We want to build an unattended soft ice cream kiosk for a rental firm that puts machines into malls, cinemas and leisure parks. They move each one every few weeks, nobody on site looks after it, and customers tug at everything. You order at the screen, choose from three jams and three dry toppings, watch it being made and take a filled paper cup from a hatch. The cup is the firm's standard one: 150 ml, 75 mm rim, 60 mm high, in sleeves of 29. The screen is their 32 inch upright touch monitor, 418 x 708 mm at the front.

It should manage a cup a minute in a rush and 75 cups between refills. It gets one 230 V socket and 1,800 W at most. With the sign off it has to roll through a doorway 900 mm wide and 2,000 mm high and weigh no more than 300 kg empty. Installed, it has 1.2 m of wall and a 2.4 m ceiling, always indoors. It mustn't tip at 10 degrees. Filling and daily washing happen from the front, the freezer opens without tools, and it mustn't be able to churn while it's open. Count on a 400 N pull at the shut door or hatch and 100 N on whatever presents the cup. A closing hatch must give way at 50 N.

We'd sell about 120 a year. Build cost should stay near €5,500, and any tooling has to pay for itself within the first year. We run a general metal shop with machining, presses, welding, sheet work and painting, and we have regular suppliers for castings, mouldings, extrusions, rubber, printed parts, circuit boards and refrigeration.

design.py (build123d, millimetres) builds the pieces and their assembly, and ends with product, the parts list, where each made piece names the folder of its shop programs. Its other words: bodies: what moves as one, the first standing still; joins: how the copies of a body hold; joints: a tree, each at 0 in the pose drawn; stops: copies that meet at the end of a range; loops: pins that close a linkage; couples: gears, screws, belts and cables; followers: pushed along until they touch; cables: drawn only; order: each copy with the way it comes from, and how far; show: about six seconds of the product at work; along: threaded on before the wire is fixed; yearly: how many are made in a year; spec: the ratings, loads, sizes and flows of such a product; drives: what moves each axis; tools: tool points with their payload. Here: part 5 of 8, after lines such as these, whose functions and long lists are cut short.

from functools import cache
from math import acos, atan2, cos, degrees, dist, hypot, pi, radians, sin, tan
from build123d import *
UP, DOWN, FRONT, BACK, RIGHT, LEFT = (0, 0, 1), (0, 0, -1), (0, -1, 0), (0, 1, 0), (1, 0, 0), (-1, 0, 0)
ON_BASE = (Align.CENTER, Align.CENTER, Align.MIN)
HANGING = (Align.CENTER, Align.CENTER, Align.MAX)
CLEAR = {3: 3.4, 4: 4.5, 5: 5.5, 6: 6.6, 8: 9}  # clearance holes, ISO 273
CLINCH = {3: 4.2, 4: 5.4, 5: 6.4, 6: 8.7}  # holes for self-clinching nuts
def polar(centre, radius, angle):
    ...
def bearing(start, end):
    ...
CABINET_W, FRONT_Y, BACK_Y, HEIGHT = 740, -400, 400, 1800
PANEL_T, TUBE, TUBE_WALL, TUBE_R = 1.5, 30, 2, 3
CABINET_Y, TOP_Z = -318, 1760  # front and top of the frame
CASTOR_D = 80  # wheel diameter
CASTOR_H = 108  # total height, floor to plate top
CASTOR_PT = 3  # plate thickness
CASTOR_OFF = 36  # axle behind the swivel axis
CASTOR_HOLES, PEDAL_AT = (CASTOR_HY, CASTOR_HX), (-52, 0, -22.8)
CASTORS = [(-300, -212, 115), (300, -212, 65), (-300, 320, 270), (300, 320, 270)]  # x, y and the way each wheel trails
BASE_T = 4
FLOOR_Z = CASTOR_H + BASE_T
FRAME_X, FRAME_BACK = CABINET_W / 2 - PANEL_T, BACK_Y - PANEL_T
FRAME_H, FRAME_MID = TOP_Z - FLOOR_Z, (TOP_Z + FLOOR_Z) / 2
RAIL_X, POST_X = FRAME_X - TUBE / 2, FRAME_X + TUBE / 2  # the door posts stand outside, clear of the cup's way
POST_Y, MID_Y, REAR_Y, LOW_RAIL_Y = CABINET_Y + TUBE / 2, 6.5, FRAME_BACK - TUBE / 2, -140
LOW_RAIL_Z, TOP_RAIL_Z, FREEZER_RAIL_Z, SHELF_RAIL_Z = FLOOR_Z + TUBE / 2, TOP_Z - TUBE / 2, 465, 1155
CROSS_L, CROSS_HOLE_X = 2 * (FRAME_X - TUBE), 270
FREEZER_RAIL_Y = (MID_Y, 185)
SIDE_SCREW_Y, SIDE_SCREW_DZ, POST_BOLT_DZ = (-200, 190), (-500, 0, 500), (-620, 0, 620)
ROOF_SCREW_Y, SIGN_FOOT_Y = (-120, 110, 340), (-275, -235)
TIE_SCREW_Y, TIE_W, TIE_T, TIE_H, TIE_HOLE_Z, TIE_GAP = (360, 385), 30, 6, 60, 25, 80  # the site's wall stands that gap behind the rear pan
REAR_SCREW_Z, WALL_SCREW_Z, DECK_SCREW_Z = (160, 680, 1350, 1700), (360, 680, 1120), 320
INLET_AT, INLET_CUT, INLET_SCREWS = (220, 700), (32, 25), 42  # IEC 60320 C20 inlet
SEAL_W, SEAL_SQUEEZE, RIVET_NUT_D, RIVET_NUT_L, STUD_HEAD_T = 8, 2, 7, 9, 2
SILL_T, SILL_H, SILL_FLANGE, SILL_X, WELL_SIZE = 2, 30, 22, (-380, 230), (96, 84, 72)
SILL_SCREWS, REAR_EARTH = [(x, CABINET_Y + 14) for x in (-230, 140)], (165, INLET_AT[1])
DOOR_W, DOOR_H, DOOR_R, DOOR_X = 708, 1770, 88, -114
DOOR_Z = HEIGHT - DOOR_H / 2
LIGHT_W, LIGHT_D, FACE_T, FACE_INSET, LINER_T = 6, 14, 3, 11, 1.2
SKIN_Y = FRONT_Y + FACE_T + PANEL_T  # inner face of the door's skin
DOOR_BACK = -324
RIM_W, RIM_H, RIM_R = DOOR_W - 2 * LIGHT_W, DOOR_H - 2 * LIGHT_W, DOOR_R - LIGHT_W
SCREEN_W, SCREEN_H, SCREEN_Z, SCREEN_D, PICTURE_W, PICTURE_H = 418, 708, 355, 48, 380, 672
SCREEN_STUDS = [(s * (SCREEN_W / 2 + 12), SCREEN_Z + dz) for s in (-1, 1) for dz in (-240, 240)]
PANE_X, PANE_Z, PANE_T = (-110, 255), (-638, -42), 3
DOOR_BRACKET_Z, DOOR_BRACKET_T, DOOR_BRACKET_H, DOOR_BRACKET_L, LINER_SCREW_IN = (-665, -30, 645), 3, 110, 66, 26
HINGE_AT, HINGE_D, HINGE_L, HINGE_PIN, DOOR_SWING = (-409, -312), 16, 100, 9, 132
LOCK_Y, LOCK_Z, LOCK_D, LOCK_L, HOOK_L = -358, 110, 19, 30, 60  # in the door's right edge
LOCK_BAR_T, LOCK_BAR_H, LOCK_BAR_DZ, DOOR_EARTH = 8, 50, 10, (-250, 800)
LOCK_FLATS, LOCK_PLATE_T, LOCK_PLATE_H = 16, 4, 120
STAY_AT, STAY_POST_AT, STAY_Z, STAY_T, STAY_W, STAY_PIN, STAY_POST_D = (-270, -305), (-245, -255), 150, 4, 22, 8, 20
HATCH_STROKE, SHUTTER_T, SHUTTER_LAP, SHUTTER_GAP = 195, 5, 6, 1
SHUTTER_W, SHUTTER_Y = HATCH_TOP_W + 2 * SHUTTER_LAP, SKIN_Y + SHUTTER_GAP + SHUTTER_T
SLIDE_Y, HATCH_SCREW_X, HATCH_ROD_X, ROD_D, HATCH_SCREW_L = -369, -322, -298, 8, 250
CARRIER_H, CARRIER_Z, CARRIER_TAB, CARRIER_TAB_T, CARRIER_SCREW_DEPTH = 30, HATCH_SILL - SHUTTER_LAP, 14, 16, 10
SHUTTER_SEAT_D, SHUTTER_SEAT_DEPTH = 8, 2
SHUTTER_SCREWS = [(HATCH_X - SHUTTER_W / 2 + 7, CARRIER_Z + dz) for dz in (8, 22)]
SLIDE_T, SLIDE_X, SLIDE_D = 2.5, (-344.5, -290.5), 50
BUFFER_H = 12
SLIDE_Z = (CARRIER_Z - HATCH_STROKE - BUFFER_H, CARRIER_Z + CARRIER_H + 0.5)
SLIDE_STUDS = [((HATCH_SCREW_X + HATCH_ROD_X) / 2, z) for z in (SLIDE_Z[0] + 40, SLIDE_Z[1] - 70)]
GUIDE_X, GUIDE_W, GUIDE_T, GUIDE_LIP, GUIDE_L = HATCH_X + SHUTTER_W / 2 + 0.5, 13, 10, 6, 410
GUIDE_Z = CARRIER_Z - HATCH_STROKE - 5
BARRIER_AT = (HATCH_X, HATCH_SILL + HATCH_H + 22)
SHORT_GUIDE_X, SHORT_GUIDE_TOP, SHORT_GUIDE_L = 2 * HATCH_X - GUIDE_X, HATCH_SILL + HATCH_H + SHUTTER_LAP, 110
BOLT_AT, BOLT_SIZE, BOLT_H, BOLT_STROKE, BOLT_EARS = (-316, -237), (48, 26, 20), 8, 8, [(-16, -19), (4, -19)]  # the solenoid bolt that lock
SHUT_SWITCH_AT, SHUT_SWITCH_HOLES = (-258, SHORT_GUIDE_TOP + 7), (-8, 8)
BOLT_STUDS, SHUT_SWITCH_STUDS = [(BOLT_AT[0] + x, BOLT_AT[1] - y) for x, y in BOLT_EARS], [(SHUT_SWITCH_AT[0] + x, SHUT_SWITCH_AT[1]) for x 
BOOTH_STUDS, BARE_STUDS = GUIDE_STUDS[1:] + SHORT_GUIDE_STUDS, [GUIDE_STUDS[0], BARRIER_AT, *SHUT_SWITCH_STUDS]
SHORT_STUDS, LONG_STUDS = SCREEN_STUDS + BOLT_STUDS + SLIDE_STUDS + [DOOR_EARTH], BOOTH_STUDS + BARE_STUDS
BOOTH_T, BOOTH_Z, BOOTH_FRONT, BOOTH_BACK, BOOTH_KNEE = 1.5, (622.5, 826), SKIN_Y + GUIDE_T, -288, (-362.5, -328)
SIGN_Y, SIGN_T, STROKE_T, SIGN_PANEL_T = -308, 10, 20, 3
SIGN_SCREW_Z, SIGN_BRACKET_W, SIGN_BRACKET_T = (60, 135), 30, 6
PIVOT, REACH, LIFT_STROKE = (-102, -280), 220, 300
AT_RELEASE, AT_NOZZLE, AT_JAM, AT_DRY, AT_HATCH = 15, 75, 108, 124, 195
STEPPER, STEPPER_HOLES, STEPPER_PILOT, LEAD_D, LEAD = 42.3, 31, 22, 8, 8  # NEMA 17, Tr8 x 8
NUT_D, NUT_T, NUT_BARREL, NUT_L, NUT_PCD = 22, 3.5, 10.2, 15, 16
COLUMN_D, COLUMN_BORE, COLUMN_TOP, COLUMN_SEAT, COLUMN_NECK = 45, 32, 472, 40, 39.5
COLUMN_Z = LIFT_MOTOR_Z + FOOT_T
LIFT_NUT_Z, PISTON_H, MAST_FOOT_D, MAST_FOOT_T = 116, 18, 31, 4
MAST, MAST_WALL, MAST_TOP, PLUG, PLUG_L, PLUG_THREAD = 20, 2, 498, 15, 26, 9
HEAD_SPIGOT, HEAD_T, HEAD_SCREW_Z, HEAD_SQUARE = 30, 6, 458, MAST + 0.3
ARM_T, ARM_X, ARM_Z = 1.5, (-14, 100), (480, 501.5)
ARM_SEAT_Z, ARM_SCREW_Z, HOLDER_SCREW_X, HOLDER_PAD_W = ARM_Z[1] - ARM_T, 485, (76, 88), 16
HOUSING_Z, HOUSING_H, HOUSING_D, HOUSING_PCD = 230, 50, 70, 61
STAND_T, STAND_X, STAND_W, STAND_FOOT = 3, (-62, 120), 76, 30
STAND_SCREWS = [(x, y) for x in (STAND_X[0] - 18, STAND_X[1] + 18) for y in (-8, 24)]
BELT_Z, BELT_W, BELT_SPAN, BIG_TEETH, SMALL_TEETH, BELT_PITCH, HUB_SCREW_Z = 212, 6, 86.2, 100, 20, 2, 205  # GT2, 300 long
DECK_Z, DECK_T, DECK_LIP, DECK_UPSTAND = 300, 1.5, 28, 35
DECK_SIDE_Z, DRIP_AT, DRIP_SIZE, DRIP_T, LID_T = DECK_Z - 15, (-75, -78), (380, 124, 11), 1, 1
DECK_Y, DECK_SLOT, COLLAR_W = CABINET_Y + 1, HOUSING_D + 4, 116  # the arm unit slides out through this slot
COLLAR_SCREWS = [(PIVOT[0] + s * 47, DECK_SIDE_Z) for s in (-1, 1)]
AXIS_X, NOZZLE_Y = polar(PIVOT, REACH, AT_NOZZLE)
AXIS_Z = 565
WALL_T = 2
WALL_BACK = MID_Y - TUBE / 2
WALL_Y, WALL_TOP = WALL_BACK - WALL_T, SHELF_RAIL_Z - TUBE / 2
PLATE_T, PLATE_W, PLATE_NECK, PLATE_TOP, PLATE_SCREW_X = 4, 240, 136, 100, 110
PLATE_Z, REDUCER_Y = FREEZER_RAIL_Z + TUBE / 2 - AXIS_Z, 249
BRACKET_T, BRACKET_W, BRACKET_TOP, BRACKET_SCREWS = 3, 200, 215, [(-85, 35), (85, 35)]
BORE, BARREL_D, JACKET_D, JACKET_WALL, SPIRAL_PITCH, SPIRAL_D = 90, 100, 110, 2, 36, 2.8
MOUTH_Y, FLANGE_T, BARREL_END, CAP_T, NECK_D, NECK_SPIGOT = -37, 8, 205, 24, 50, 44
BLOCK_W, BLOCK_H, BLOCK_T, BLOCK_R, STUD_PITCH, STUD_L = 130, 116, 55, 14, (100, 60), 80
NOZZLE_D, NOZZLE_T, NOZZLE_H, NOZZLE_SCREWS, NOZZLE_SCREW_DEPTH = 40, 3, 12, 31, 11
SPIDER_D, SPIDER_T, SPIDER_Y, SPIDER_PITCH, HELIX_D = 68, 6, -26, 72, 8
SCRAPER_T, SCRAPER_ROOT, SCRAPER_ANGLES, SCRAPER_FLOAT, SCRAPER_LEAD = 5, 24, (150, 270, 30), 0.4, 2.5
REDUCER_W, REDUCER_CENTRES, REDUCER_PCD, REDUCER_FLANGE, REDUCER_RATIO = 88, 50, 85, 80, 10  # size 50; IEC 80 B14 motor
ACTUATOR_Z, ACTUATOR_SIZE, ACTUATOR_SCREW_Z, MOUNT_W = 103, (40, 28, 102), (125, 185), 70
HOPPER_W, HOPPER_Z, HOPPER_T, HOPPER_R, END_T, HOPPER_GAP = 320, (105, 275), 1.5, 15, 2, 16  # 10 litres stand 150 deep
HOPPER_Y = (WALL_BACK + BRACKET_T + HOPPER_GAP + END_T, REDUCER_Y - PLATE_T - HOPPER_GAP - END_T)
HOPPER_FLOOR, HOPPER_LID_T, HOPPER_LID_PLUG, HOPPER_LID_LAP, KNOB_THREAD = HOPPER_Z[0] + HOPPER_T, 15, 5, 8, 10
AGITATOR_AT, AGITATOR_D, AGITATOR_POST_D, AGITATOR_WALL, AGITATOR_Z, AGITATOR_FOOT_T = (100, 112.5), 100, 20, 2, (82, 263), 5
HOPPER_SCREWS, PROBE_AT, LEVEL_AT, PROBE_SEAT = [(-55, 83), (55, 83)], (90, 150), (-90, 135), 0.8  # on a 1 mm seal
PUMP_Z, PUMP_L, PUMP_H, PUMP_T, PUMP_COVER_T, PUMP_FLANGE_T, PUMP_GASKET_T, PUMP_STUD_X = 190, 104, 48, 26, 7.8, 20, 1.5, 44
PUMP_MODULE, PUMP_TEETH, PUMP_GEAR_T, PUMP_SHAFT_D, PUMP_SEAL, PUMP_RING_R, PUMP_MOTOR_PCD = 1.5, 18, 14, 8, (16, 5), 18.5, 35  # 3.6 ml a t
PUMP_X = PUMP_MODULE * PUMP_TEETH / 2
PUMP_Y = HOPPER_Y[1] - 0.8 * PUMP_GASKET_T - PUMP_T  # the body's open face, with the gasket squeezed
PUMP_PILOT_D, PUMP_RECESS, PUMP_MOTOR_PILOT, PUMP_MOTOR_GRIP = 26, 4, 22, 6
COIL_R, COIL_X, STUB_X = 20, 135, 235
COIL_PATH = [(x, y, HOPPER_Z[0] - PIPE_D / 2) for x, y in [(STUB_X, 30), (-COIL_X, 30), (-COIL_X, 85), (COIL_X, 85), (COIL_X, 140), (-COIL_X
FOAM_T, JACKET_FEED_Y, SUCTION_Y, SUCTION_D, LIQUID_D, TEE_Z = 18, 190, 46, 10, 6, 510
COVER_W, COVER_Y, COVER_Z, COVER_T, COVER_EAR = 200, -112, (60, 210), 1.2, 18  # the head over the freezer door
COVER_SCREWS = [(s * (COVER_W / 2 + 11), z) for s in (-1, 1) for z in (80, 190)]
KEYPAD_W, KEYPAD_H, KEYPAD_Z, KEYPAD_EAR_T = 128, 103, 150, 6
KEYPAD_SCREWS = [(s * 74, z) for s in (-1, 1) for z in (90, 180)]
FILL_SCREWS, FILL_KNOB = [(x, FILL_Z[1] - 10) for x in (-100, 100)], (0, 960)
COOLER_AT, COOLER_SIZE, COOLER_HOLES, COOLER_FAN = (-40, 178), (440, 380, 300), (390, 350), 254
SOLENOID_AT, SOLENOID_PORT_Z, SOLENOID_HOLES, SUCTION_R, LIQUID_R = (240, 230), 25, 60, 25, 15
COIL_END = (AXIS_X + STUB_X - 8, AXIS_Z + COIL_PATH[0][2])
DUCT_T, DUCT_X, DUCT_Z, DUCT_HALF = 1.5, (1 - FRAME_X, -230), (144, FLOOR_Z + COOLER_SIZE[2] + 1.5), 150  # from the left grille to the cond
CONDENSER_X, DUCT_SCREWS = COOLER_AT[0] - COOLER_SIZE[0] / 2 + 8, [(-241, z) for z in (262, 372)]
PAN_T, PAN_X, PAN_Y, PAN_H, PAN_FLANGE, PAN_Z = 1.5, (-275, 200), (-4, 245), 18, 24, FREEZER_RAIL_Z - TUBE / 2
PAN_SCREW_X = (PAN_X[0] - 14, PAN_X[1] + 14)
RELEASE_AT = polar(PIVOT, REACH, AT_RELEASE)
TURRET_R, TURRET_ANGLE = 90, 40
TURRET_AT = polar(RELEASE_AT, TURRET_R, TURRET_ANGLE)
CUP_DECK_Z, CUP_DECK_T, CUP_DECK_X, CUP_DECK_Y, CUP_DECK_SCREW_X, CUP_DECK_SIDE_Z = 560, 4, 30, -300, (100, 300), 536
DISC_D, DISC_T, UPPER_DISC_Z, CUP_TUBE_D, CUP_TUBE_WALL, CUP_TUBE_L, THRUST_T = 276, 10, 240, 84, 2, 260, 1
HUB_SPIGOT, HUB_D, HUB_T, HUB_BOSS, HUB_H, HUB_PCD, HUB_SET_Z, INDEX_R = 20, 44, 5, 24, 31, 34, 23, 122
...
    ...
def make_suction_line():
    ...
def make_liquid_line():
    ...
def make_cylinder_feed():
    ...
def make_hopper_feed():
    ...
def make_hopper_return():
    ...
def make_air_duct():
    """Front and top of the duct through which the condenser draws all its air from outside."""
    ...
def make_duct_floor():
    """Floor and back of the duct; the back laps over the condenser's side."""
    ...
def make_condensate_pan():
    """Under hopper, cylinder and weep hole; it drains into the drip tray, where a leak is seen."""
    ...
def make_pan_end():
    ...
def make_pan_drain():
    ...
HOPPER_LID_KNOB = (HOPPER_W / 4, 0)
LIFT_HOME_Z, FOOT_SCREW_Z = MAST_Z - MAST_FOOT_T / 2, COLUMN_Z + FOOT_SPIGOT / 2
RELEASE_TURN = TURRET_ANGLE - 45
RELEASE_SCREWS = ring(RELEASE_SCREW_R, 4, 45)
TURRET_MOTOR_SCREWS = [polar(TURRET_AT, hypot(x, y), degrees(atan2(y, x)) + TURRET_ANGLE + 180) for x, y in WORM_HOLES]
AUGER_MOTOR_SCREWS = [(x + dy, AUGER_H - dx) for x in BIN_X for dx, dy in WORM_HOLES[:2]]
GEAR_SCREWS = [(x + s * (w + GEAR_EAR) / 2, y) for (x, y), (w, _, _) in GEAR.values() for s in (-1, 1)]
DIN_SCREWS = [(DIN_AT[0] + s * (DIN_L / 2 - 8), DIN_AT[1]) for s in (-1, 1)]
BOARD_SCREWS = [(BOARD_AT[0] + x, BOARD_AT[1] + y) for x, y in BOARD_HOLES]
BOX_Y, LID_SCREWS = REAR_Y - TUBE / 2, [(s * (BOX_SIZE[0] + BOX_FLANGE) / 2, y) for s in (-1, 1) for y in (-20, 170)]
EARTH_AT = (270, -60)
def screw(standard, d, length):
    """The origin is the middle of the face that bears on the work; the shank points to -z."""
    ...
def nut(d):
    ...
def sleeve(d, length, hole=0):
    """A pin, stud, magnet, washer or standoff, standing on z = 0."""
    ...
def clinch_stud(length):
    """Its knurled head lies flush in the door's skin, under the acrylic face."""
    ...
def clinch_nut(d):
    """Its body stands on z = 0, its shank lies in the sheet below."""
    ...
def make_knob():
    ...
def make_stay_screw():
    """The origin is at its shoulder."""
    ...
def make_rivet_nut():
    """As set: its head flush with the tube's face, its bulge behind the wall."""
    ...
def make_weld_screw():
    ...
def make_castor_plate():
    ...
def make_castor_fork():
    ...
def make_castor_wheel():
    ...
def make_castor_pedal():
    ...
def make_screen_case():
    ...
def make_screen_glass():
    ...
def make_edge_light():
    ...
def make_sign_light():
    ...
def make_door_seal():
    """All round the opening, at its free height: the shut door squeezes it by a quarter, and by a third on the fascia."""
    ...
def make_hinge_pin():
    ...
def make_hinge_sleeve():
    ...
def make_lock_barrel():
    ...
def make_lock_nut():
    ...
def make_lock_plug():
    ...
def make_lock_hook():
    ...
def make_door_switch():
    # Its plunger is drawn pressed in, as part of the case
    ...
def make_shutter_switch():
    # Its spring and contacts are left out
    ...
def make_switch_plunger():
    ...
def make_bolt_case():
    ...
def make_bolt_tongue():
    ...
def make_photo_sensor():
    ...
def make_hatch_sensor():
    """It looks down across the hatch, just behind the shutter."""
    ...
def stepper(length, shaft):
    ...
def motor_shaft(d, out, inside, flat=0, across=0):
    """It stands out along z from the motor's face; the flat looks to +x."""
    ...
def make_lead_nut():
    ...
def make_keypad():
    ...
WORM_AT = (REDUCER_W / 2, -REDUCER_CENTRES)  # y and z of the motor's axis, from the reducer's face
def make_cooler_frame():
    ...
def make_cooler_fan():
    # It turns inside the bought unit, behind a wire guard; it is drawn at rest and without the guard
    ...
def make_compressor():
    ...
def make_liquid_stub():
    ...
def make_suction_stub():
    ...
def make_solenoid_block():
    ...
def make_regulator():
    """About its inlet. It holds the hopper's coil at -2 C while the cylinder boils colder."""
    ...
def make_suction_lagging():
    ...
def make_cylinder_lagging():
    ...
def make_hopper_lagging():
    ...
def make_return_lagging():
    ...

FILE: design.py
def make_jam_pump():
    with BuildPart() as part:
        with BuildSketch():
            SlotOverall(JAM_PUMP_EARS + 10, 20)
        extrude(amount=3)
        rod((0, 0, 0), UP, 42, 24)
        rod((0, 0, 0), DOWN, 32, 54)
        for x in (-10, 10):  # the ends of its hose
            rod((x, 15, 13), BACK, 6, 18)
        rod((0, 0, 4), UP, 35, 18, Mode.SUBTRACT)
        rod((0, 0, 4), DOWN, 5.1, 20, Mode.SUBTRACT)
        bore(DOWN, [(s * JAM_PUMP_EARS / 2, 0, 0) for s in (-1, 1)], CLEAR[3], 3)
    return part.part


def make_jam_rotor():
    with BuildPart() as part:
        rod((0, 0, -15), UP, 5, 22)
        rod((0, 0, 4.2), UP, 26, 3)
        for x, y in ring(10.5, 3):
            rod((x, y, 7), UP, 11, 14.8)
    return part.part


def make_jam_bottle():
    r = BOTTLE_D / 2
    with BuildPart() as part:
        turned((0, 0), (r, 0, 6), (r, BOTTLE_H - 45, 15), (18, BOTTLE_H - 20), (20, BOTTLE_H - 20), (20, BOTTLE_H), (3.5, BOTTLE_H), (3.5, BOTTLE_H - 2),
               (16.5, BOTTLE_H - 2), (16.5, BOTTLE_H - 21), (r - 1.2, BOTTLE_H - 46, 14), (r - 1.2, 1.2, 5), (0, 1.2))
    return part.part


def make_jam_spout():
    with BuildPart() as part:
        with BuildSketch():
            RegularPolygon(4, 6, major_radius=False)
        extrude(amount=4)
        turned((0, -16), (2.2, -16), (3, -10), (3, 2), (2.2, 2), (2.2, 8), (2.8, 8), (2, 14), (0, 14))
        Hole(1.5)
    return part.part


def cased(name):
    """A unit of the electrical box: its case, with terminals along one edge and an ear at each side."""
    _, (w, h, d) = GEAR[name]
    with BuildPart() as part:
        Box(w, h, d, align=ON_BASE)
        fillet(part.edges().filter_by(Axis.Z), 2)
        block((8 - w / 2, w / 2 - 8), (-h / 2, 14 - h / 2), (d - 12, d), Mode.SUBTRACT)
        with Locations((0, 7 - h / 2, d - 12)):
            with GridLocations(9.5, 0, min(int(w / 12), 9), 1):
                Box(7, 9, 6, align=ON_BASE)
        with Locations((0, 8, d)):
            with GridLocations(8, 0, int(w / 11), 1):
                Box(3, h / 2, 2, mode=Mode.SUBTRACT)
        block((-w / 2 - GEAR_EAR, w / 2 + GEAR_EAR), (-10, 10), (0, GEAR_EAR_T))
        bore(DOWN, [(s * (w + GEAR_EAR) / 2, 0, 0) for s in (-1, 1)], CLEAR[4], GEAR_EAR_T)
    return part.part


def make_router():
    """It has no antenna of its own: 4G and Wi-Fi each leave by a socket."""
    with BuildPart() as part:
        add(cased("Router"))
        for x, y in SMA_AT:
            rod((x, y, GEAR["Router"][1][2]), UP, SMA_D, SMA_L)
    return part.part


def make_antenna():
    """Its dome stands on z = 0; both leads leave through its hollow stud."""
    r, stud, hole = ANTENNA_D / 2, ANTENNA_STUD / 2, ANTENNA_BORE / 2
    with BuildPart() as part:
        turned((0, 0), (hole, 0), (hole, -ANTENNA_STUD_L), (stud - 0.6, -ANTENNA_STUD_L), (stud, 0.6 - ANTENNA_STUD_L), (stud, 0), (r, 0), (r - 2, ANTENNA_H, 6), (0, ANTENNA_H))
    return part.part


def make_antenna_nut():
    flats, high = ANTENNA_NUT
    with BuildPart() as part:
        with BuildSketch():
            RegularPolygon(flats / 2, 6, major_radius=False)
            Circle(ANTENNA_STUD / 2, mode=Mode.SUBTRACT)
        extrude(amount=high)
    return part.part


def make_breaker():
    w, d, h = BREAKER_SIZE
    with BuildPart() as part:
        Box(w, d, h, align=ON_BASE)
        fillet(part.edges().filter_by(Axis.Z), 4)
        block((BREAKER_EARS[0] - 7, BREAKER_EARS[1] + 7), (-10, 10), (0, 3))
        block((-18, 18), (-d / 2, 10 - d / 2), (h / 2 - 22, h / 2 + 22), Mode.SUBTRACT)
        block((-14, 14), (2 - d / 2, 10 - d / 2), (h / 2, h / 2 + 8))  # its lever
        bore(DOWN, [(x, 0, 0) for x in BREAKER_EARS], CLEAR[4], 3)
    return part.part


def make_din_rail():
    with BuildPart() as part:
        along_x(outline((-17.5, 6.5), (-13.5, 6.5), (-13.5, 0), (13.5, 0), (13.5, 6.5), (17.5, 6.5), (17.5, 7.5), (12.5, 7.5), (12.5, 1), (-12.5, 1), (-12.5, 7.5), (-17.5, 7.5)), (-DIN_L / 2, DIN_L / 2))
        bore(DOWN, [(x - DIN_AT[0], 0, 0) for x, _ in DIN_SCREWS], CLEAR[3], 1)
    return part.part


@cache
def din_unit(width, high, deep):
    """A modular unit that snaps over the rail's lips."""
    half = high / 2
    with BuildPart() as part:
        along_x(outline((-half, 3), (-18, 3), (-16.9, 6.5), (-17.5, 6.5), (-17.5, 7.5), (17.5, 7.5), (17.5, 6.5), (16.9, 6.5), (18, 3), (half, 3), (half, 0.65 * deep),
                        (0.5 * half, 0.65 * deep), (0.5 * half, deep), (-0.5 * half, deep), (-0.5 * half, 0.65 * deep), (-half, 0.65 * deep)), (-width / 2, width / 2))
        bore(UP, [(x, y, 0.65 * deep) for x, y in grid(width / 2, 1.5 * half)], 6, 8)
    return part.part


@cache
def earth_lug(d):
    """A ring terminal with teeth that bite through paint."""
    with BuildPart() as part:
        along_z(outline((-4.5, -4.5, 4.4), (4.5, -4.5, 4.4), (4.5, 14), (-4.5, 14)), (0, 1))
        rod((0, 10, 0.5), UP, 6, 8)
        Hole(d / 2 + 0.15)
    return part.part


def make_mains_inlet():
    with BuildPart() as part:
        with BuildSketch():
            RectangleRounded(INLET_SCREWS + 10, INLET_CUT[1] + 8, 4)
        extrude(amount=2.5)
        Box(INLET_CUT[0] - 1.5, INLET_CUT[1] - 1.5, 24, align=HANGING)
        block((-13.5, 13.5), (-10, 10), (-17, 2.5), Mode.SUBTRACT)
        for x, y in ((-6.5, -4), (6.5, -4), (0, 4)):
            block((x - 2.5, x + 2.5), (y - 1, y + 1), (-17, -3))
        bore(DOWN, [(s * INLET_SCREWS / 2, 0, 0) for s in (-1, 1)], CLEAR[3], 2.5)
    return part.part


@cache
def grommet(hole, sheet):
    r = hole / 2
    with BuildPart() as part:
        turned((r - 2, -2), (r + 2, -2), (r + 2, 0), (r, 0), (r, sheet), (r + 0.6, sheet), (r - 0.5, sheet + 2), (r - 2, sheet + 2))
    return part.part


# ---------------------------------------------------------------- Places
def door(x, y, z, way=FRONT):
    return aim((DOOR_X + x, y, DOOR_Z + z), way)


def freezer(x, y, z, way=UP):
    return aim((AXIS_X + x, y, AXIS_Z + z), way)


DOOR, FREEZER, STAND = Pos(DOOR_X, SKIN_Y, DOOR_Z), Pos(AXIS_X, 0, AXIS_Z), Pos(*PIVOT, 0)
ARM = STAND * Rot(Z=AT_HATCH)
BEATER, VALVE = freezer(0, 0, 0, BACK), freezer(0, NOZZLE_Y, 0)
REDUCER, BEATER_MOTOR = freezer(0, REDUCER_Y, 0), freezer(REDUCER_FLANGE, REDUCER_Y + WORM_AT[0], WORM_AT[1], RIGHT)
PUMP = freezer(0, PUMP_Y + PUMP_T, PUMP_Z, FRONT)
PUMP_MOTOR_Y = HOPPER_Y[1] + END_T + PUMP_FLANGE_T
PUMP_MOTOR = freezer(-PUMP_X, PUMP_MOTOR_Y, PUMP_Z, FRONT)
AGITATOR = freezer(*AGITATOR_AT, AGITATOR_Z[0]) * Rot(Z=-90)
HOPPER_LIDS = [freezer(0, sum(HOPPER_Y) / 2, HOPPER_Z[1]) * Rot(Z=turn) for turn in (0, 180)]
SCRAPERS = [BEATER * Rot(Z=turn) * Pos(0, SCRAPER_T / 2, SPIDER_Y + (k + 0.5) * SPIDER_PITCH) * Rot(X=90) for k, turn in enumerate(SCRAPER_ANGLES)]
COOLER, SOLENOID = Pos(*COOLER_AT, FLOOR_Z), Pos(*SOLENOID_AT, FLOOR_Z)
SWING_MOTOR = aim((PIVOT[0] + BELT_SPAN, PIVOT[1], HOUSING_Z), DOWN)
HATCH_MOTOR = door(HATCH_SCREW_X, SLIDE_Y, SLIDE_Z[0] - SLIDE_T, UP)
LOCK = door(RIM_W / 2, LOCK_Y, LOCK_Z, RIGHT)
BOLT, SERVICE = door(BOLT_AT[0], SKIN_Y, BOLT_AT[1], BACK), aim((SERVICE_X, SHELF_Y, JAM_PUMP_Z), FRONT)
SHUT_SWITCH = door(SHUT_SWITCH_AT[0], SKIN_Y, SHUT_SWITCH_AT[1], BACK)
STAY = Pos(*STAY_AT, STAY_Z) * Rot(Z=bearing(STAY_AT, STAY_POST_AT))
FILL_HANDLE = aim((FILL_KNOB[0], WALL_Y - DECK_T, FILL_KNOB[1]), FRONT)
RELEASE = Pos(*RELEASE_AT, RELEASE_Z) * Rot(Z=RELEASE_TURN)
CAMS = [RELEASE * Rot(Z=90 * k) * Pos(CAM_R, 0, RELEASE_FLOOR) for k in range(4)]
TURRET_MOTOR = Pos(*TURRET_AT, CUP_DECK_Z - CUP_DECK_T) * Rot(Z=TURRET_ANGLE + 180)
TURRET = TURRET_MOTOR * Pos(Z=CUP_DECK_T + THRUST_T)
FUNNEL = Pos(*DRY_AT, CHUTE_Z[1])
AUGERS = [aim((x, AUGER_PLATE_Y + AUGER_PLATE_T, SHELF_Z + AUGER_H), FRONT) * Rot(Z=-90) for x in BIN_X]
AUGER_SHAFTS = [place * Rot(Z=180) for place in AUGERS]
JAM_PUMPS = [aim((x, SHELF_Y, JAM_PUMP_Z), FRONT) for x in JAM_X]
BOX, BOX_BOTTOM, BOX_TOP = aim((0, BOX_Y, BOX_Z), FRONT), BOX_Z - BOX_SIZE[1] / 2, BOX_Z + BOX_SIZE[1] / 2
SIGN = aim((0, SIGN_Y, HEIGHT), FRONT)
ON_SIGN = SIGN * Pos(Z=SIGN_T)
CASTOR_FORKS = [Pos(x, y, CASTOR_H) * Rot(Z=trail + 180) for x, y, trail in CASTORS]
CASTOR_AXLES = [place * aim((-CASTOR_OFF, 0, CASTOR_D / 2 - CASTOR_H), BACK) for place in CASTOR_FORKS]
CASTOR_BOLTS = [(x + dx, y + dy) for x, y, _ in CASTORS for dx, dy in grid(*CASTOR_HOLES)]
DIN_UNITS = {"Valve relays": (90, (36, 85, 64)), "Compressor relay": (45, (36, 85, 64)), "Motion contactor": (5, (36, 85, 64)), "Terminals": (-42, (48, 56, 48)),
             "Fuse block": (-95, (36, 56, 48))}


def on_rail(name):
    x, size = DIN_UNITS[name]
    return BOX * Pos(DIN_AT[0] + x, DIN_AT[1], BOX_T) * din_unit(*size)


def in_box(name):
    return BOX * Pos(*GEAR[name][0], BOX_T) * cased(name)


def copies(places, piece):
    return [place * piece for place in places]


# Each kind of screw: standard, thread, length, and the places of its heads.
# Set screws, studs and the screws of castors, motors, reducer and condensing unit go in with threadlocker
SCREWS = {
    "Castor screw": ("ISO4762", 8, 16, [aim((x, y, FLOOR_Z), UP) for x, y in CASTOR_BOLTS]),
    "Sill screw": ("ISO7380", 5, 10, [Pos(x, y, FLOOR_Z) for x, y in SILL_SCREWS]),
    "Cooler screw": ("ISO4762", 8, 16, [COOLER * Pos(x, y, 2) for x, y in grid(*COOLER_HOLES)]),
    "Solenoid screw": ("ISO7380", 5, 12, [SOLENOID * Pos(0, s * SOLENOID_HOLES / 2, 4) for s in (-1, 1)]),
    "Side screw": ("ISO7380", 5, 12, [aim((s * CABINET_W / 2, y, FRAME_MID + z), way) for s, way in ((1, RIGHT), (-1, LEFT)) for y, z in SIDE_SCREWS]),
    "Rear screw": ("ISO7380", 5, 12, [aim((s * RAIL_X, BACK_Y, z), BACK) for s in (-1, 1) for z in REAR_SCREW_Z]),
    "Roof screw": ("ISO7380", 5, 12, [Pos(s * RAIL_X, y, ROOF_Z) for s in (-1, 1) for y in ROOF_SCREW_Y]),
    "Post screw": ("ISO7380", 5, 40, [aim((-POST_X, CABINET_Y, FRAME_MID + z), FRONT) for z in POST_BOLT_DZ]),
    "Inlet screw": ("ISO7380", 3, 6, [aim((INLET_AT[0] + s * INLET_SCREWS / 2, BACK_Y + 2.5, INLET_AT[1]), BACK) for s in (-1, 1)]),
    "Sign foot screw": ("ISO7380", 5, 16, [Pos(s * RAIL_X, y, ROOF_Z + SIGN_BRACKET_T) for s in (-1, 1) for y in SIGN_FOOT_Y]),
    "Tie screw": ("ISO7380", 5, 16, [Pos(s * RAIL_X, y, ROOF_Z + TIE_T) for s in (-1, 1) for y in TIE_SCREW_Y]),
    "Sign screw": ("ISO4762", 4, 14, [aim((s * RAIL_X, SIGN_Y + SIGN_BRACKET_T, HEIGHT + z), BACK) for s in (-1, 1) for z in SIGN_SCREW_Z]),
    "Switch screw": ("ISO4762", 5, 30, [aim((DOOR_SWITCH_X, POST_Y, TOP_Z - TUBE - SWITCH_H), DOWN)]),
    "Liner screw": ("ISO7380", 5, 8, [door(x, DOOR_BACK, z, BACK) for x, z in LINER_SCREWS]),
    "Shutter screw": ("ISO7380", 4, 16, [door(x, SHUTTER_Y - SHUTTER_T + SHUTTER_SEAT_DEPTH, z) for x, z in SHUTTER_SCREWS]),
    "Hatch nut screw": ("ISO4762", 3, 10, [door(HATCH_SCREW_X, SLIDE_Y + s * NUT_PCD / 2, CARRIER_Z - NUT_T, DOWN) for s in (-1, 1)]),
    "Hatch motor screw": ("ISO4762", 3, 6, [HATCH_MOTOR * Pos(x, y, SLIDE_T) for x, y in grid(STEPPER_HOLES, STEPPER_HOLES)[:2]]),
    "Rod screw": ("ISO7380", 4, 10, [door(HATCH_ROD_X, SLIDE_Y, SLIDE_Z[1] + SLIDE_T, UP)]),
    "Wall screw": ("ISO7380", 5, 12, [aim((s * RAIL_X, WALL_Y, z), FRONT) for s in (-1, 1) for z in WALL_SCREW_Z]),
    "Floor screw": ("ISO7380", 5, 12, [aim((s * RAIL_X, WALL_BACK - DECK_T, DECK_SCREW_Z), FRONT) for s in (-1, 1)]
                    + [aim((s * (FRAME_X - DECK_T), POST_Y, DECK_SIDE_Z), way) for s, way in ((1, LEFT), (-1, RIGHT))]),
    "Collar screw": ("ISO7380", 4, 6, [aim((x, DECK_Y - DECK_T, z), FRONT) for x, z in COLLAR_SCREWS]),
    "Fill cover screw": ("DIN464", 4, 8, [aim((x, WALL_Y - DECK_T, z), FRONT) for x, z in FILL_SCREWS]),
    "Head screw": ("ISO7380", 4, 5, [freezer(x, WALL_Y - COVER_T, z, FRONT) for x, z in COVER_SCREWS]),
    "Spout screw": ("ISO7380", 4, 8, [aim((x, WALL_Y - SPOUT_T, z), FRONT) for x, z in SPOUT_SCREWS]),
    "Keypad screw": ("ISO7380", 3, 6, [freezer(x, COVER_Y, z, FRONT) for x, z in KEYPAD_SCREWS]),
    "Guide screw": ("ISO7380", 3, 10, [aim((JAM_AT[0], CHEEK_Y, z), FRONT) for z in HOSE_GUIDE_Z]),
    "Sensor screw": ("ISO7380", 4, 16, [aim((CUP_EYE_AT[0], WALL_Y - 10, CUP_EYE_AT[1]), FRONT)]),
    "Plate screw": ("ISO4762", 5, 12, [freezer(s * PLATE_SCREW_X, y, PLATE_Z + PLATE_T) for s in (-1, 1) for y in FREEZER_RAIL_Y]),
    "Reducer screw": ("ISO4017", 8, 16, [freezer(x, REDUCER_Y - PLATE_T, z, FRONT) for x, z in ring(REDUCER_PCD / 2, 4, 45)]),
    "Bracket screw": ("ISO4762", 6, 12, [freezer(x, y, PLATE_Z, DOWN) for x, y in BRACKET_SCREWS]),
    "Pan screw": ("ISO7380", 5, 12, [aim((x, y, PAN_Z - PAN_T), DOWN) for x in PAN_SCREW_X for y in FREEZER_RAIL_Y]),
    "Duct screw": ("ISO7380", 4, 8, [aim((x, COOLER_AT[1] + s * (DUCT_HALF + DUCT_T), z), way) for s, way in ((-1, FRONT), (1, BACK)) for x, z in DUCT_SCREWS]),
    "Agitator screw": ("ISO4762", 4, 35, [AGITATOR * aim((x, y, -30), DOWN) for x, y in WORM_HOLES[:2]]),
    "Hopper screw": ("ISO7380", 5, 30, [freezer(x, y, z, way) for y, way in ((WALL_BACK, FRONT), (REDUCER_Y, BACK)) for x, z in HOPPER_SCREWS]),
    "Pump motor screw": ("ISO4762", 4, 12, [PUMP_MOTOR * Pos(x, y, PUMP_MOTOR_GRIP) for x, y in ring(PUMP_MOTOR_PCD / 2, 4, 45)]),
    "Nozzle screw": ("ISO7380", 3, 10, [freezer(s * NOZZLE_SCREWS / 2, NOZZLE_Y, -BLOCK_H / 2 - NOZZLE_T, DOWN) for s in (-1, 1)]),
    "Actuator screw": ("ISO4762", 5, 35, [freezer(s * 13, NOZZLE_Y - ACTUATOR_SIZE[1] / 2, z, FRONT) for s, z in zip((-1, 1), ACTUATOR_SCREW_Z)]),
    "Stand screw": ("ISO4762", 6, 12, [STAND * Pos(x, y, FLOOR_Z + STAND_T) for x, y in STAND_SCREWS]),
    "Housing screw": ("ISO4762", 4, 12, [STAND * aim((x, y, HOUSING_Z - STAND_T), DOWN) for x, y in ring(HOUSING_PCD / 2, 4, 45)]),
    "Swing motor screw": ("ISO4762", 3, 6, [SWING_MOTOR * Pos(x, y, STAND_T) for x, y in grid(STEPPER_HOLES, STEPPER_HOLES)]),
    "Pulley screw": ("ISO4762", 4, 10, [STAND * aim((*polar((0, 0), COLUMN_SEAT / 2 + 10, a), HUB_SCREW_Z), way) for a, way in ((180, LEFT), (90, BACK))]),
    "Pinion screw": ("ISO4026", 3, 5, [aim((PIVOT[0] + BELT_SPAN + 7, PIVOT[1], BELT_Z + BELT_W + 5.5), RIGHT)]),
    "Lift motor screw": ("ISO4762", 3, 8, [ARM * Pos(x, y, COLUMN_Z - 4) for x, y in grid(STEPPER_HOLES, STEPPER_HOLES)]),
    "Foot screw": ("ISO7380", 4, 10, [ARM * aim((0, s * COLUMN_NECK / 2, FOOT_SCREW_Z), way) for s, way in ((1, BACK), (-1, FRONT))]),
    "Bush screw": ("ISO7380", 4, 10, [ARM * aim((0, s * COLUMN_D / 2, HEAD_SCREW_Z), way) for s, way in ((1, BACK), (-1, FRONT))]),
    "Lift nut screw": ("ISO4762", 3, 25, [ARM * aim((x, y, LIFT_NUT_Z), DOWN) for x, y in ring(NUT_PCD / 2, 4, 45)]),
    "Arm screw": ("ISO7380", 4, 10, [ARM * aim((0, s * (MAST / 2 + ARM_T), ARM_SCREW_Z), way) for s, way in ((1, BACK), (-1, FRONT))]),
    "Seat screw": ("ISO7380", 5, 8, [ARM * Pos(Z=ARM_Z[1])]),
    "Holder screw": ("ISO7380", 4, 25, [ARM * Pos(x, 0, ARM_Z[1]) for x in HOLDER_SCREW_X]),
    "Cup deck screw": ("ISO7380", 5, 16, [aim((x, WALL_Y - CUP_DECK_T, FREEZER_RAIL_Z), FRONT) for x in CUP_DECK_SCREW_X] + [aim((FRAME_X - CUP_DECK_T, POST_Y, CUP_DECK_SIDE_Z), LEFT)]),
    "Turret motor screw": ("ISO10642", 4, 10, [Pos(x, y, CUP_DECK_Z) for x, y in TURRET_MOTOR_SCREWS]),
    "Hub screw": ("ISO4762", 4, 14, [TURRET * Pos(x, y, DISC_T + HUB_T) for x, y in ring(HUB_PCD / 2, 4, 45)]),
    "Hub set screw": ("ISO4026", 4, 8, [TURRET * aim((WORM_SHAFT_D / 2 + 7, 0, HUB_SET_Z), RIGHT)]),
    "Release screw": ("ISO4762", 4, 30, [RELEASE * aim((x, y, 0), DOWN) for x, y in RELEASE_SCREWS]),
    "Release motor screw": ("ISO4762", 3, 12, [RELEASE * Pos(x, y, RELEASE_FLOOR) for x, y in SPUR_SCREWS]),
    "Cam screw": ("ISO7380", 3, 8, [CAMS[0] * Pos(Z=CAM_SCREW_Z)]),
    "Auger set screw": ("ISO4026", 4, 5, [place * aim((WORM_SHAFT_D / 2 + 4, 0, AUGER_SET_Z), RIGHT) for place in AUGER_SHAFTS]),
    "Shelf screw": ("ISO7380", 5, 12, [Pos(s * CROSS_HOLE_X, y, SHELF_Z) for s in (-1, 1) for y in (MID_Y, REAR_Y)]),
    "Funnel screw": ("ISO7380", 4, 6, [FUNNEL * aim((x, CHUTE / 2 + SHELF_T, z), BACK) for x, z in FUNNEL_SCREWS]),
    "Canister screw": ("ISO7380", 4, 8, [Pos(b + x, BIN_Y + y, SHELF_Z + 3) for b in BIN_X for x, y in BIN_SCREWS]),
    "Auger motor screw": ("ISO7380", 4, 8, [aim((x, AUGER_PLATE_Y, SHELF_Z + z), FRONT) for x, z in AUGER_MOTOR_SCREWS]),
    "Auger plate screw": ("ISO7380", 4, 8, [Pos(x, y, SHELF_Z + AUGER_PLATE_T) for x, y in AUGER_PLATE_SCREWS]),
    "Rack screw": ("ISO7380", 4, 6, [Pos(x, y, SHELF_Z + DECK_T) for x, y in RACK_SCREWS]),
    "Jam pump screw": ("ISO7380", 3, 8, [place * Pos(s * JAM_PUMP_EARS / 2, 0, 3) for place in JAM_PUMPS for s in (-1, 1)]),
    "Box screw": ("ISO7380", 5, 12, [BOX * Pos(x, y, BOX_T) for x, y in grid(2 * CROSS_HOLE_X, 2 * BOX_RAIL_DZ)]),
    "Unit screw": ("ISO7380", 4, 6, [BOX * Pos(x, y, BOX_T + GEAR_EAR_T) for x, y in GEAR_SCREWS]),
    "Breaker screw": ("ISO7380", 4, 8, [Pos(x, y, SHELF_Z + 3) for x, y in BREAKER_SCREWS]),
    "Rail screw": ("ISO7380", 3, 5, [BOX * Pos(x, y, BOX_T + 1) for x, y in DIN_SCREWS]),
    "Earth screw": ("ISO7380", 4, 8, [BOX * Pos(*EARTH_AT, BOX_T + 1), aim((REAR_EARTH[0], BACK_Y, REAR_EARTH[1]), BACK)]),
    "Frame earth screw": ("ISO7380", 5, 12, [Pos(*FRAME_EARTH, SHELF_Z + 1)]),
    "Board screw": ("ISO7380", 3, 6, [BOX * Pos(x, y, STANDOFF_H + BOARD_T) for x, y in BOARD_SCREWS]),
    "Lid screw": ("DIN464", 4, 8, [BOX * Pos(x, y, BOX_SIZE[2] + LID_T) for x, y in LID_SCREWS]),
}

# The frame's tubes with the axis that each lies along, and the screws that go into its rivet nuts with what each of them grips
TUBES = {
    "Side rail": (BACK, [Pos(s * RAIL_X, 0, z) for z in (LOW_RAIL_Z, TOP_RAIL_Z) for s in (-1, 1)]),
    "Post": (UP, [Pos(s * RAIL_X, y, FRAME_MID) * Rot(Z=turn) for y, turn in ((MID_Y, 0), (REAR_Y, 180)) for s in (-1, 1)]),
    "Door post": (UP, [Pos(s * POST_X, POST_Y, FRAME_MID) * Rot(Z=turn) for s, turn in ((-1, 180), (1, 0))]),
    "Cross rail": (RIGHT, [Pos(0, y, z) * Rot(X=turn) for y, z, turn in CROSS_RAILS]),
    "Freezer rail": (RIGHT, [Pos(0, y, FREEZER_RAIL_Z) for y in FREEZER_RAIL_Y]),
}
GRIPS = {"Side screw": [PANEL_T], "Rear screw": [PANEL_T], "Roof screw": [PANEL_T], "Sign foot screw": [PANEL_T + SIGN_BRACKET_T], "Tie screw": [PANEL_T + TIE_T], "Switch screw": [SWITCH_H],
         "Wall screw": [WALL_T], "Floor screw": [DECK_T], "Plate screw": [PLATE_T], "Cup deck screw": [CUP_DECK_T + WALL_T] * 2 + [CUP_DECK_T], "Shelf screw": [SHELF_T], "Box screw": [BOX_T],
         "Frame earth screw": [SHELF_T + 1], "Pan screw": [PAN_T]}
RIVET_NUTS = [place * Pos(Z=-grips[k % len(grips)]) for name, grips in GRIPS.items() for k, place in enumerate(SCREWS[name][3])]

HOPPER_SPACERS = [place * Pos(Z=-grip - HOPPER_GAP) for place, grip in zip(SCREWS["Hopper screw"][3], (BRACKET_T, BRACKET_T, PLATE_T, PLATE_T))]

# The screws that go into clinch nuts: the sheet that holds the nuts, and the grip down to its far face
CLINCHED = {"Solenoid screw": ("Base plate", 4 + BASE_T), "Stand screw": ("Base plate", STAND_T + BASE_T), "Sill screw": ("Sill", BASE_T + SILL_T),
            "Inlet screw": ("Rear panel", 2.5 + PANEL_T), "Liner screw": ("Door bracket", LINER_T + DOOR_BRACKET_T), "Collar screw": ("Chamber floor", 2 * DECK_T),
            "Fill cover screw": ("Chamber wall", DECK_T + WALL_T), "Head screw": ("Chamber wall", COVER_T + WALL_T), "Spout screw": ("Chamber wall", SPOUT_T + WALL_T),
            "Sensor screw": ("Chamber wall", 10 + WALL_T), "Bracket screw": ("Cylinder bracket", BRACKET_T + PLATE_T), "Actuator screw": ("Actuator mount", ACTUATOR_SIZE[1] + BRACKET_T),
            "Funnel screw": ("Funnel plate", SHELF_T + FUNNEL_T), "Canister screw": ("Shelf", 3 + SHELF_T), "Auger plate screw": ("Shelf", AUGER_PLATE_T + SHELF_T),
            "Rack screw": ("Shelf", DECK_T + SHELF_T), "Jam pump screw": ("Shelf", 3 + SHELF_T), "Rail screw": ("Electrical box", 1 + BOX_T), "Lid screw": ("Electrical box", LID_T + BOX_T),
            "Unit screw": ("Electrical box", GEAR_EAR_T + BOX_T), "Breaker screw": ("Shelf", 3 + SHELF_T)}
CLINCH_NUTS = {d: [(f"{sheet}-{k if sheet == 'Door bracket' else 1}", place * Pos(Z=-grip) * Rot(X=180))
                   for name, (sheet, grip) in CLINCHED.items() if SCREWS[name][1] == d for k, place in enumerate(SCREWS[name][3], 1)] for d in CLINCH}
CLINCH_NUTS[6].append(("Fill cover-1", FILL_HANDLE * Pos(Z=-DECK_T) * Rot(X=180)))
PROBES = [freezer(-JACKET_D / 2, BARREL_END + CAP_T / 2, 0, LEFT), *[freezer(x, HOPPER_Y[1] + END_T, z, BACK) for x, z in (PROBE_AT, LEVEL_AT)]]
SPOUTS = [Pos(JAM_AT[0] + x, JAM_AT[1] + y, SPOUT_Z + SPOUT_T) for x, y in ring(SPOUT_R, 3, 90)]
REAR_LUG = aim((REAR_EARTH[0], FRAME_BACK, REAR_EARTH[1]), FRONT)
DOOR_NUTS = ((BOLT_STUDS + SCREEN_STUDS, 2), (SLIDE_STUDS, SLIDE_T), ([DOOR_EARTH], 1), (BARE_STUDS, GUIDE_T), (BOOTH_STUDS, GUIDE_T + BOOTH_T))  # studs, and what each grips


def clinch_nuts(d):
    return copies([place for _, place in CLINCH_NUTS[d]], clinch_nut(d))


def screws(name):
    return copies(SCREWS[name][3], screw(*SCREWS[name][:3]))


if __name__ == "__main__":
    assembly = Compound(children=[
        Pos(Z=FLOOR_Z) * make_base_plate(),  # Base plate-1
        *copies(TUBES["Side rail"][1], make_side_rail()),  # Side rail
        *copies(TUBES["Post"][1], make_post()),  # Post
        *copies(TUBES["Door post"][1], make_door_post()),  # Door post
        *copies(TUBES["Cross rail"][1], make_cross_rail()),  # Cross rail
        *copies(TUBES["Freezer rail"][1], make_freezer_rail()),  # Freezer rail
        *copies([Pos(s * RAIL_X, MID_Y + TUBE / 2, FREEZER_RAIL_Z) for s in (-1, 1)], make_short_rail()),  # Short rail
        *copies(RIVET_NUTS + HOPPER_SPACERS, make_rivet_nut()),  # Rivet nut
        *clinch_nuts(3),  # M3 clinch nut
        *clinch_nuts(4),  # M4 clinch nut
        *clinch_nuts(5),  # M5 clinch nut
        *clinch_nuts(6),  # M6 clinch nut
        Pos(0, CABINET_Y, LOCK_BAR_Z) * make_lock_bar(),  # Lock bar-1
        Pos(Z=CASTOR_H) * make_sill(),  # Sill-1
        Pos(PIVOT[0], CABINET_Y + SILL_T + WELL_SIZE[1] / 2, CASTOR_H - WELL_SIZE[2]) * make_motor_well(),  # Motor well-1
        *copies([aim((-POST_X, CABINET_Y + TUBE_WALL, FRAME_MID + z), BACK) for z in POST_BOLT_DZ], sleeve(12, TUBE - TUBE_WALL, 5.3)),  # Post spacer
        *copies([aim((POST_X, CABINET_Y + STUD_HEAD_T, FRAME_MID + z), BACK) for z in POST_BOLT_DZ], sleeve(12, TUBE - TUBE_WALL - STUD_HEAD_T, 5.3)),  # Stud spacer
        *copies([Pos(s * FRAME_X, 0, FRAME_MID) * Rot(Y=turn) for s, turn in ((1, 0), (-1, 180))], make_side_panel()),  # Side panel
        Pos(Y=FRAME_BACK) * make_rear_panel(),  # Rear panel-1
        aim((INLET_AT[0], BACK_Y, INLET_AT[1]), BACK) * make_mains_inlet(),  # Mains inlet-1
        Pos(Z=TOP_Z) * make_roof(),  # Roof-1
        *copies([Pos(x, y, CASTOR_H) * Rot(Z=90) for x, y, _ in CASTORS], make_castor_plate()),  # Castor plate
        *copies(CASTOR_FORKS, make_castor_fork()),  # Castor fork
        *copies(CASTOR_FORKS, make_castor_wheel()),  # Castor wheel
        *copies(CASTOR_FORKS, make_castor_pedal()),  # Castor pedal
        *copies([aim((x, y, CASTOR_H - CASTOR_PT), DOWN) for x, y in CASTOR_BOLTS], nut(8)),  # Castor nut
        Pos(Y=CABINET_Y) * make_fascia(),  # Fascia-1
        Pos(Y=CABINET_Y) * make_fascia_rim(),  # Fascia rim-1
        *copies([aim((POST_X, CABINET_Y, FRAME_MID + z), BACK) for z in POST_BOLT_DZ], make_weld_screw()),  # Fascia stud
        *copies([aim((s * POST_X, CABINET_Y + TUBE + PANEL_T, FRAME_MID + z), BACK) for s in (-1, 1) for z in POST_BOLT_DZ], nut(5)),  # Post nut
        make_door_seal(),  # Door seal-1
        Pos(DOOR_SWITCH_X, POST_Y, TOP_Z - TUBE) * make_door_switch(),  # Door switch-1
        *copies([Pos(*HINGE_AT, DOOR_Z + z) for z in DOOR_BRACKET_Z[::2]], make_hinge_pin()),  # Hinge pin
        Pos(*STAY_POST_AT, STAY_Z) * make_stay_post(),  # Stay post-1
        STAY * make_door_stay(),  # Door stay-1
        *copies([Pos(x, y, STAY_Z) for x, y in (STAY_AT, STAY_POST_AT)], make_stay_screw()),  # Stay screw
        aim((*STAY_AT, STAY_Z - STAY_T), DOWN) * nut(6),  # Stay nut-1

        door(0, SKIN_Y, 0) * make_door_skin(),  # Door skin-1
        door(0, SKIN_Y - PANEL_T, 0) * make_door_face(),  # Door face-1
        DOOR * make_hinge_rim(),  # Hinge rim-1
        DOOR * make_lock_rim(),  # Lock rim-1
        LOCK * Pos(Z=-PANEL_T) * make_lock_plate(),  # Lock plate-1
        Pos(Z=STAY_Z) * make_stay_plate(),  # Stay plate-1
        *copies([Pos(DOOR_X + s * RIM_INSIDE, DOOR_BACK - LINER_T, DOOR_Z + z) * Rot(Y=turn) for s, turn in ((-1, 0), (1, 180)) for z in DOOR_BRACKET_Z], make_door_bracket()),  # Door bracket
        *copies([Pos(*HINGE_AT, DOOR_Z + z) for z in DOOR_BRACKET_Z[::2]], make_hinge_sleeve()),  # Hinge sleeve
        door(0, DOOR_BACK, 0) * make_door_liner(),  # Door liner-1
        door(0, FRONT_Y + LIGHT_D, 0) * make_edge_light(),  # Edge light-1
        door(sum(PANE_X) / 2, SKIN_Y + PANE_T, sum(PANE_Z) / 2) * make_window(),  # Window-1
        door(0, SKIN_Y, SCREEN_Z) * make_screen_case(),  # Screen case-1
        door(0, SKIN_Y, SCREEN_Z) * make_screen_glass(),  # Screen glass-1
        *copies([door(x, SKIN_Y, z, BACK) for x, z in SHORT_STUDS], clinch_stud(10)),  # Short stud
        *copies([door(x, SKIN_Y, z, BACK) for x, z in LONG_STUDS], clinch_stud(18)),  # Long stud
        *copies([door(x, SKIN_Y + t, z, BACK) for studs, t in DOOR_NUTS for x, z in studs], nut(4)),  # Door nut
        LOCK * make_lock_barrel(),  # Lock barrel-1
        LOCK * Pos(Z=-PANEL_T - LOCK_PLATE_T) * make_lock_nut(),  # Lock nut-1
        LOCK * make_lock_plug(),  # Lock plug-1
        LOCK * make_lock_hook(),  # Lock hook-1
        door(0, SHUTTER_Y, 0) * make_shutter(),  # Shutter-1
        door(GUIDE_X, SKIN_Y, GUIDE_Z, UP) * make_shutter_guide(),  # Shutter guide-1
        door(SHORT_GUIDE_X, SKIN_Y, SHORT_GUIDE_TOP, UP) * Rot(Y=180) * make_short_guide(),  # Short guide-1
        DOOR * make_hatch_frame(),  # Hatch frame-1
        door(HATCH_ROD_X, SLIDE_Y, SLIDE_Z[0] - SLIDE_T, UP) * make_hatch_rod(),  # Hatch rod-1
        door(HATCH_ROD_X, SLIDE_Y, SLIDE_Z[0], UP) * sleeve(14, BUFFER_H, ROD_D - 0.1),  # Hatch buffer-1
        door(HATCH_SCREW_X, SLIDE_Y, CARRIER_Z, UP) * make_shutter_carrier(),  # Shutter carrier-1
        HATCH_MOTOR * stepper(34, LEAD_D),  # Hatch motor-1
        HATCH_MOTOR * motor_shaft(LEAD_D, HATCH_SCREW_L, 26),  # Hatch screw-1
        door(HATCH_SCREW_X, SLIDE_Y, CARRIER_Z - NUT_T, UP) * make_lead_nut(),  # Hatch nut-1
        door(BARRIER_AT[0], SKIN_Y, BARRIER_AT[1], BACK) * make_hatch_sensor(),  # Hatch sensor-1
        SHUT_SWITCH * make_shutter_switch(),  # Shutter switch-1
        SHUT_SWITCH * make_switch_plunger(),  # Switch plunger-1
        BOLT * make_bolt_case(),  # Bolt case-1
        BOLT * make_bolt_tongue(),  # Bolt tongue-1
        make_booth_wall(),  # Booth wall-1
        Pos(Z=BOOTH_Z[0]) * make_booth_floor(),  # Booth floor-1
        Pos(Z=BOOTH_Z[1]) * make_booth_top(),  # Booth top-1

        SIGN * make_sign_board(),  # Sign board-1
        ON_SIGN * make_sign_panel(),  # Sign panel-1
        ON_SIGN * make_sign_curl(),  # Sign curl-1
        ON_SIGN * make_sign_stem(),  # Sign stem-1
        ON_SIGN * make_sign_tick(),  # Sign tick-1
        ON_SIGN * make_sign_centre(),  # Sign centre-1
        ON_SIGN * make_sign_drip(),  # Sign drip-1
        ON_SIGN * make_sign_trees(),  # Sign trees-1
        ON_SIGN * make_sign_heart(),  # Sign heart-1
        ON_SIGN * make_sign_swoosh(),  # Sign swoosh-1
        Pos(0, SIGN_Y, HEIGHT + 100) * make_sign_light(),  # Sign light-1
        *copies([Pos(s * RAIL_X, SIGN_Y, ROOF_Z) for s in (-1, 1)], make_sign_bracket()),  # Sign bracket
        *copies([Pos(s * RAIL_X, 0, ROOF_Z) for s in (-1, 1)], make_wall_tie()),  # Wall tie

        aim((0, WALL_BACK, 0), FRONT) * make_chamber_wall(),  # Chamber wall-1
        aim((0, WALL_Y, 0), FRONT) * make_fill_cover(),  # Fill cover-1
        *copies([*[lid * Pos(*HOPPER_LID_KNOB, HOPPER_LID_T) for lid in HOPPER_LIDS], FILL_HANDLE], make_knob()),  # Knob
        Pos(Z=DECK_Z) * make_chamber_floor(),  # Chamber floor-1
        Pos(Z=DECK_Z) * make_floor_collar(),  # Floor collar-1
        aim((CUP_EYE_AT[0], WALL_Y, CUP_EYE_AT[1]), FRONT) * make_photo_sensor(),  # Photo sensor-1
        Pos(*DRIP_AT, DECK_Z) * make_drip_tray(),  # Drip tray-1
        *copies([aim((DRIP_AT[0] + x, DRIP_AT[1], DECK_Z), RIGHT) for x in (-DRIP_SIZE[0] / 2, DRIP_SIZE[0] / 2 - DRIP_T)], make_tray_end()),  # Tray end
        Pos(*DRIP_AT, DECK_Z + DRIP_T) * make_drip_grille(),  # Drip grille-1
        FREEZER * make_head_cover(),  # Head cover-1
        freezer(0, 0, COVER_Z[1]) * make_head_top(),  # Head top-1
        freezer(0, COVER_Y, KEYPAD_Z, FRONT) * make_keypad(),  # Keypad-1
        Pos(JAM_AT[0], 0, SPOUT_Z) * make_spout_bracket(),  # Spout bracket-1
        *copies([Pos(*JAM_AT, z) for z in HOSE_GUIDE_Z], make_hose_guide()),  # Hose guide
        *copies(SPOUTS, make_jam_spout()),  # Jam spout
        *copies([place * aim((0, 0, -SPOUT_T), DOWN) for place in SPOUTS], nut(6)),  # Spout nut

        COOLER * make_cooler_frame(),  # Condenser-1
        *copies([COOLER * aim((x, y, -BASE_T), DOWN) for x, y in grid(*COOLER_HOLES)], nut(8)),  # Cooler nut
        COOLER * aim((83 - COOLER_SIZE[0] / 2, 0, COOLER_SIZE[2] / 2 + 10), RIGHT) * make_cooler_fan(),  # Condenser fan-1
        COOLER * make_compressor(),  # Compressor-1
        COOLER * make_liquid_stub(),  # Liquid stub-1
        COOLER * make_suction_stub(),  # Suction stub-1
        SOLENOID * make_solenoid_block(),  # Solenoid block-1
        make_suction_line(),  # Suction line-1
        make_liquid_line(),  # Liquid line-1
        make_cylinder_feed(),  # Cylinder feed-1
        make_hopper_feed(),  # Hopper feed-1
        make_hopper_return(),  # Hopper return-1
        Pos(COIL_END[0], COIL_PATH[0][1], COIL_END[1]) * make_regulator(),  # Pressure regulator-1
        make_suction_lagging(),  # Suction lagging-1
        make_cylinder_lagging(),  # Cylinder lagging-1
        make_hopper_lagging(),  # Hopper lagging-1
        make_return_lagging(),  # Return lagging-1
        make_air_duct(),  # Air duct-1
        make_duct_floor(),  # Duct floor-1
        Pos(Z=PAN_Z) * make_condensate_pan(),  # Condensate pan-1
        *copies([aim((0, y, PAN_Z), FRONT) for y in (PAN_Y[0], PAN_Y[1] + PAN_T)], make_pan_end()),  # Pan end
        make_pan_drain(),  # Pan drain-1
        FREEZER * make_freezer_plate(),  # Freezer plate-1
        FREEZER * make_cylinder_bracket(),  # Cylinder bracket-1
        FREEZER * make_actuator_mount(),  # Actuator mount-1
        freezer(0, BARREL_END, 0, FRONT) * make_barrel(),  # Barrel-1
        freezer(0, BARREL_END - 15, 0, FRONT) * Rot(Z=180) * make_flow_spiral(),  # Flow spiral-1
        freezer(0, JACKET_END, 0, FRONT) * make_jacket(),  # Jacket-1
        freezer(STUB_X, JACKET_FEED_Y, 0, RIGHT) * make_jacket_inlet(),  # Jacket inlet-1
        freezer(STUB_X, SUCTION_Y, 0, RIGHT) * make_jacket_outlet(),  # Jacket outlet-1
        freezer(0, MOUTH_Y + FLANGE_T, 0, FRONT) * make_cylinder_flange(),  # Cylinder flange-1
        freezer(0, BARREL_END, 0, BACK) * make_cylinder_end(),  # Cylinder end-1
        freezer(0, BARREL_END, 0, BACK) * make_rear_bush(),  # Rear bush-1
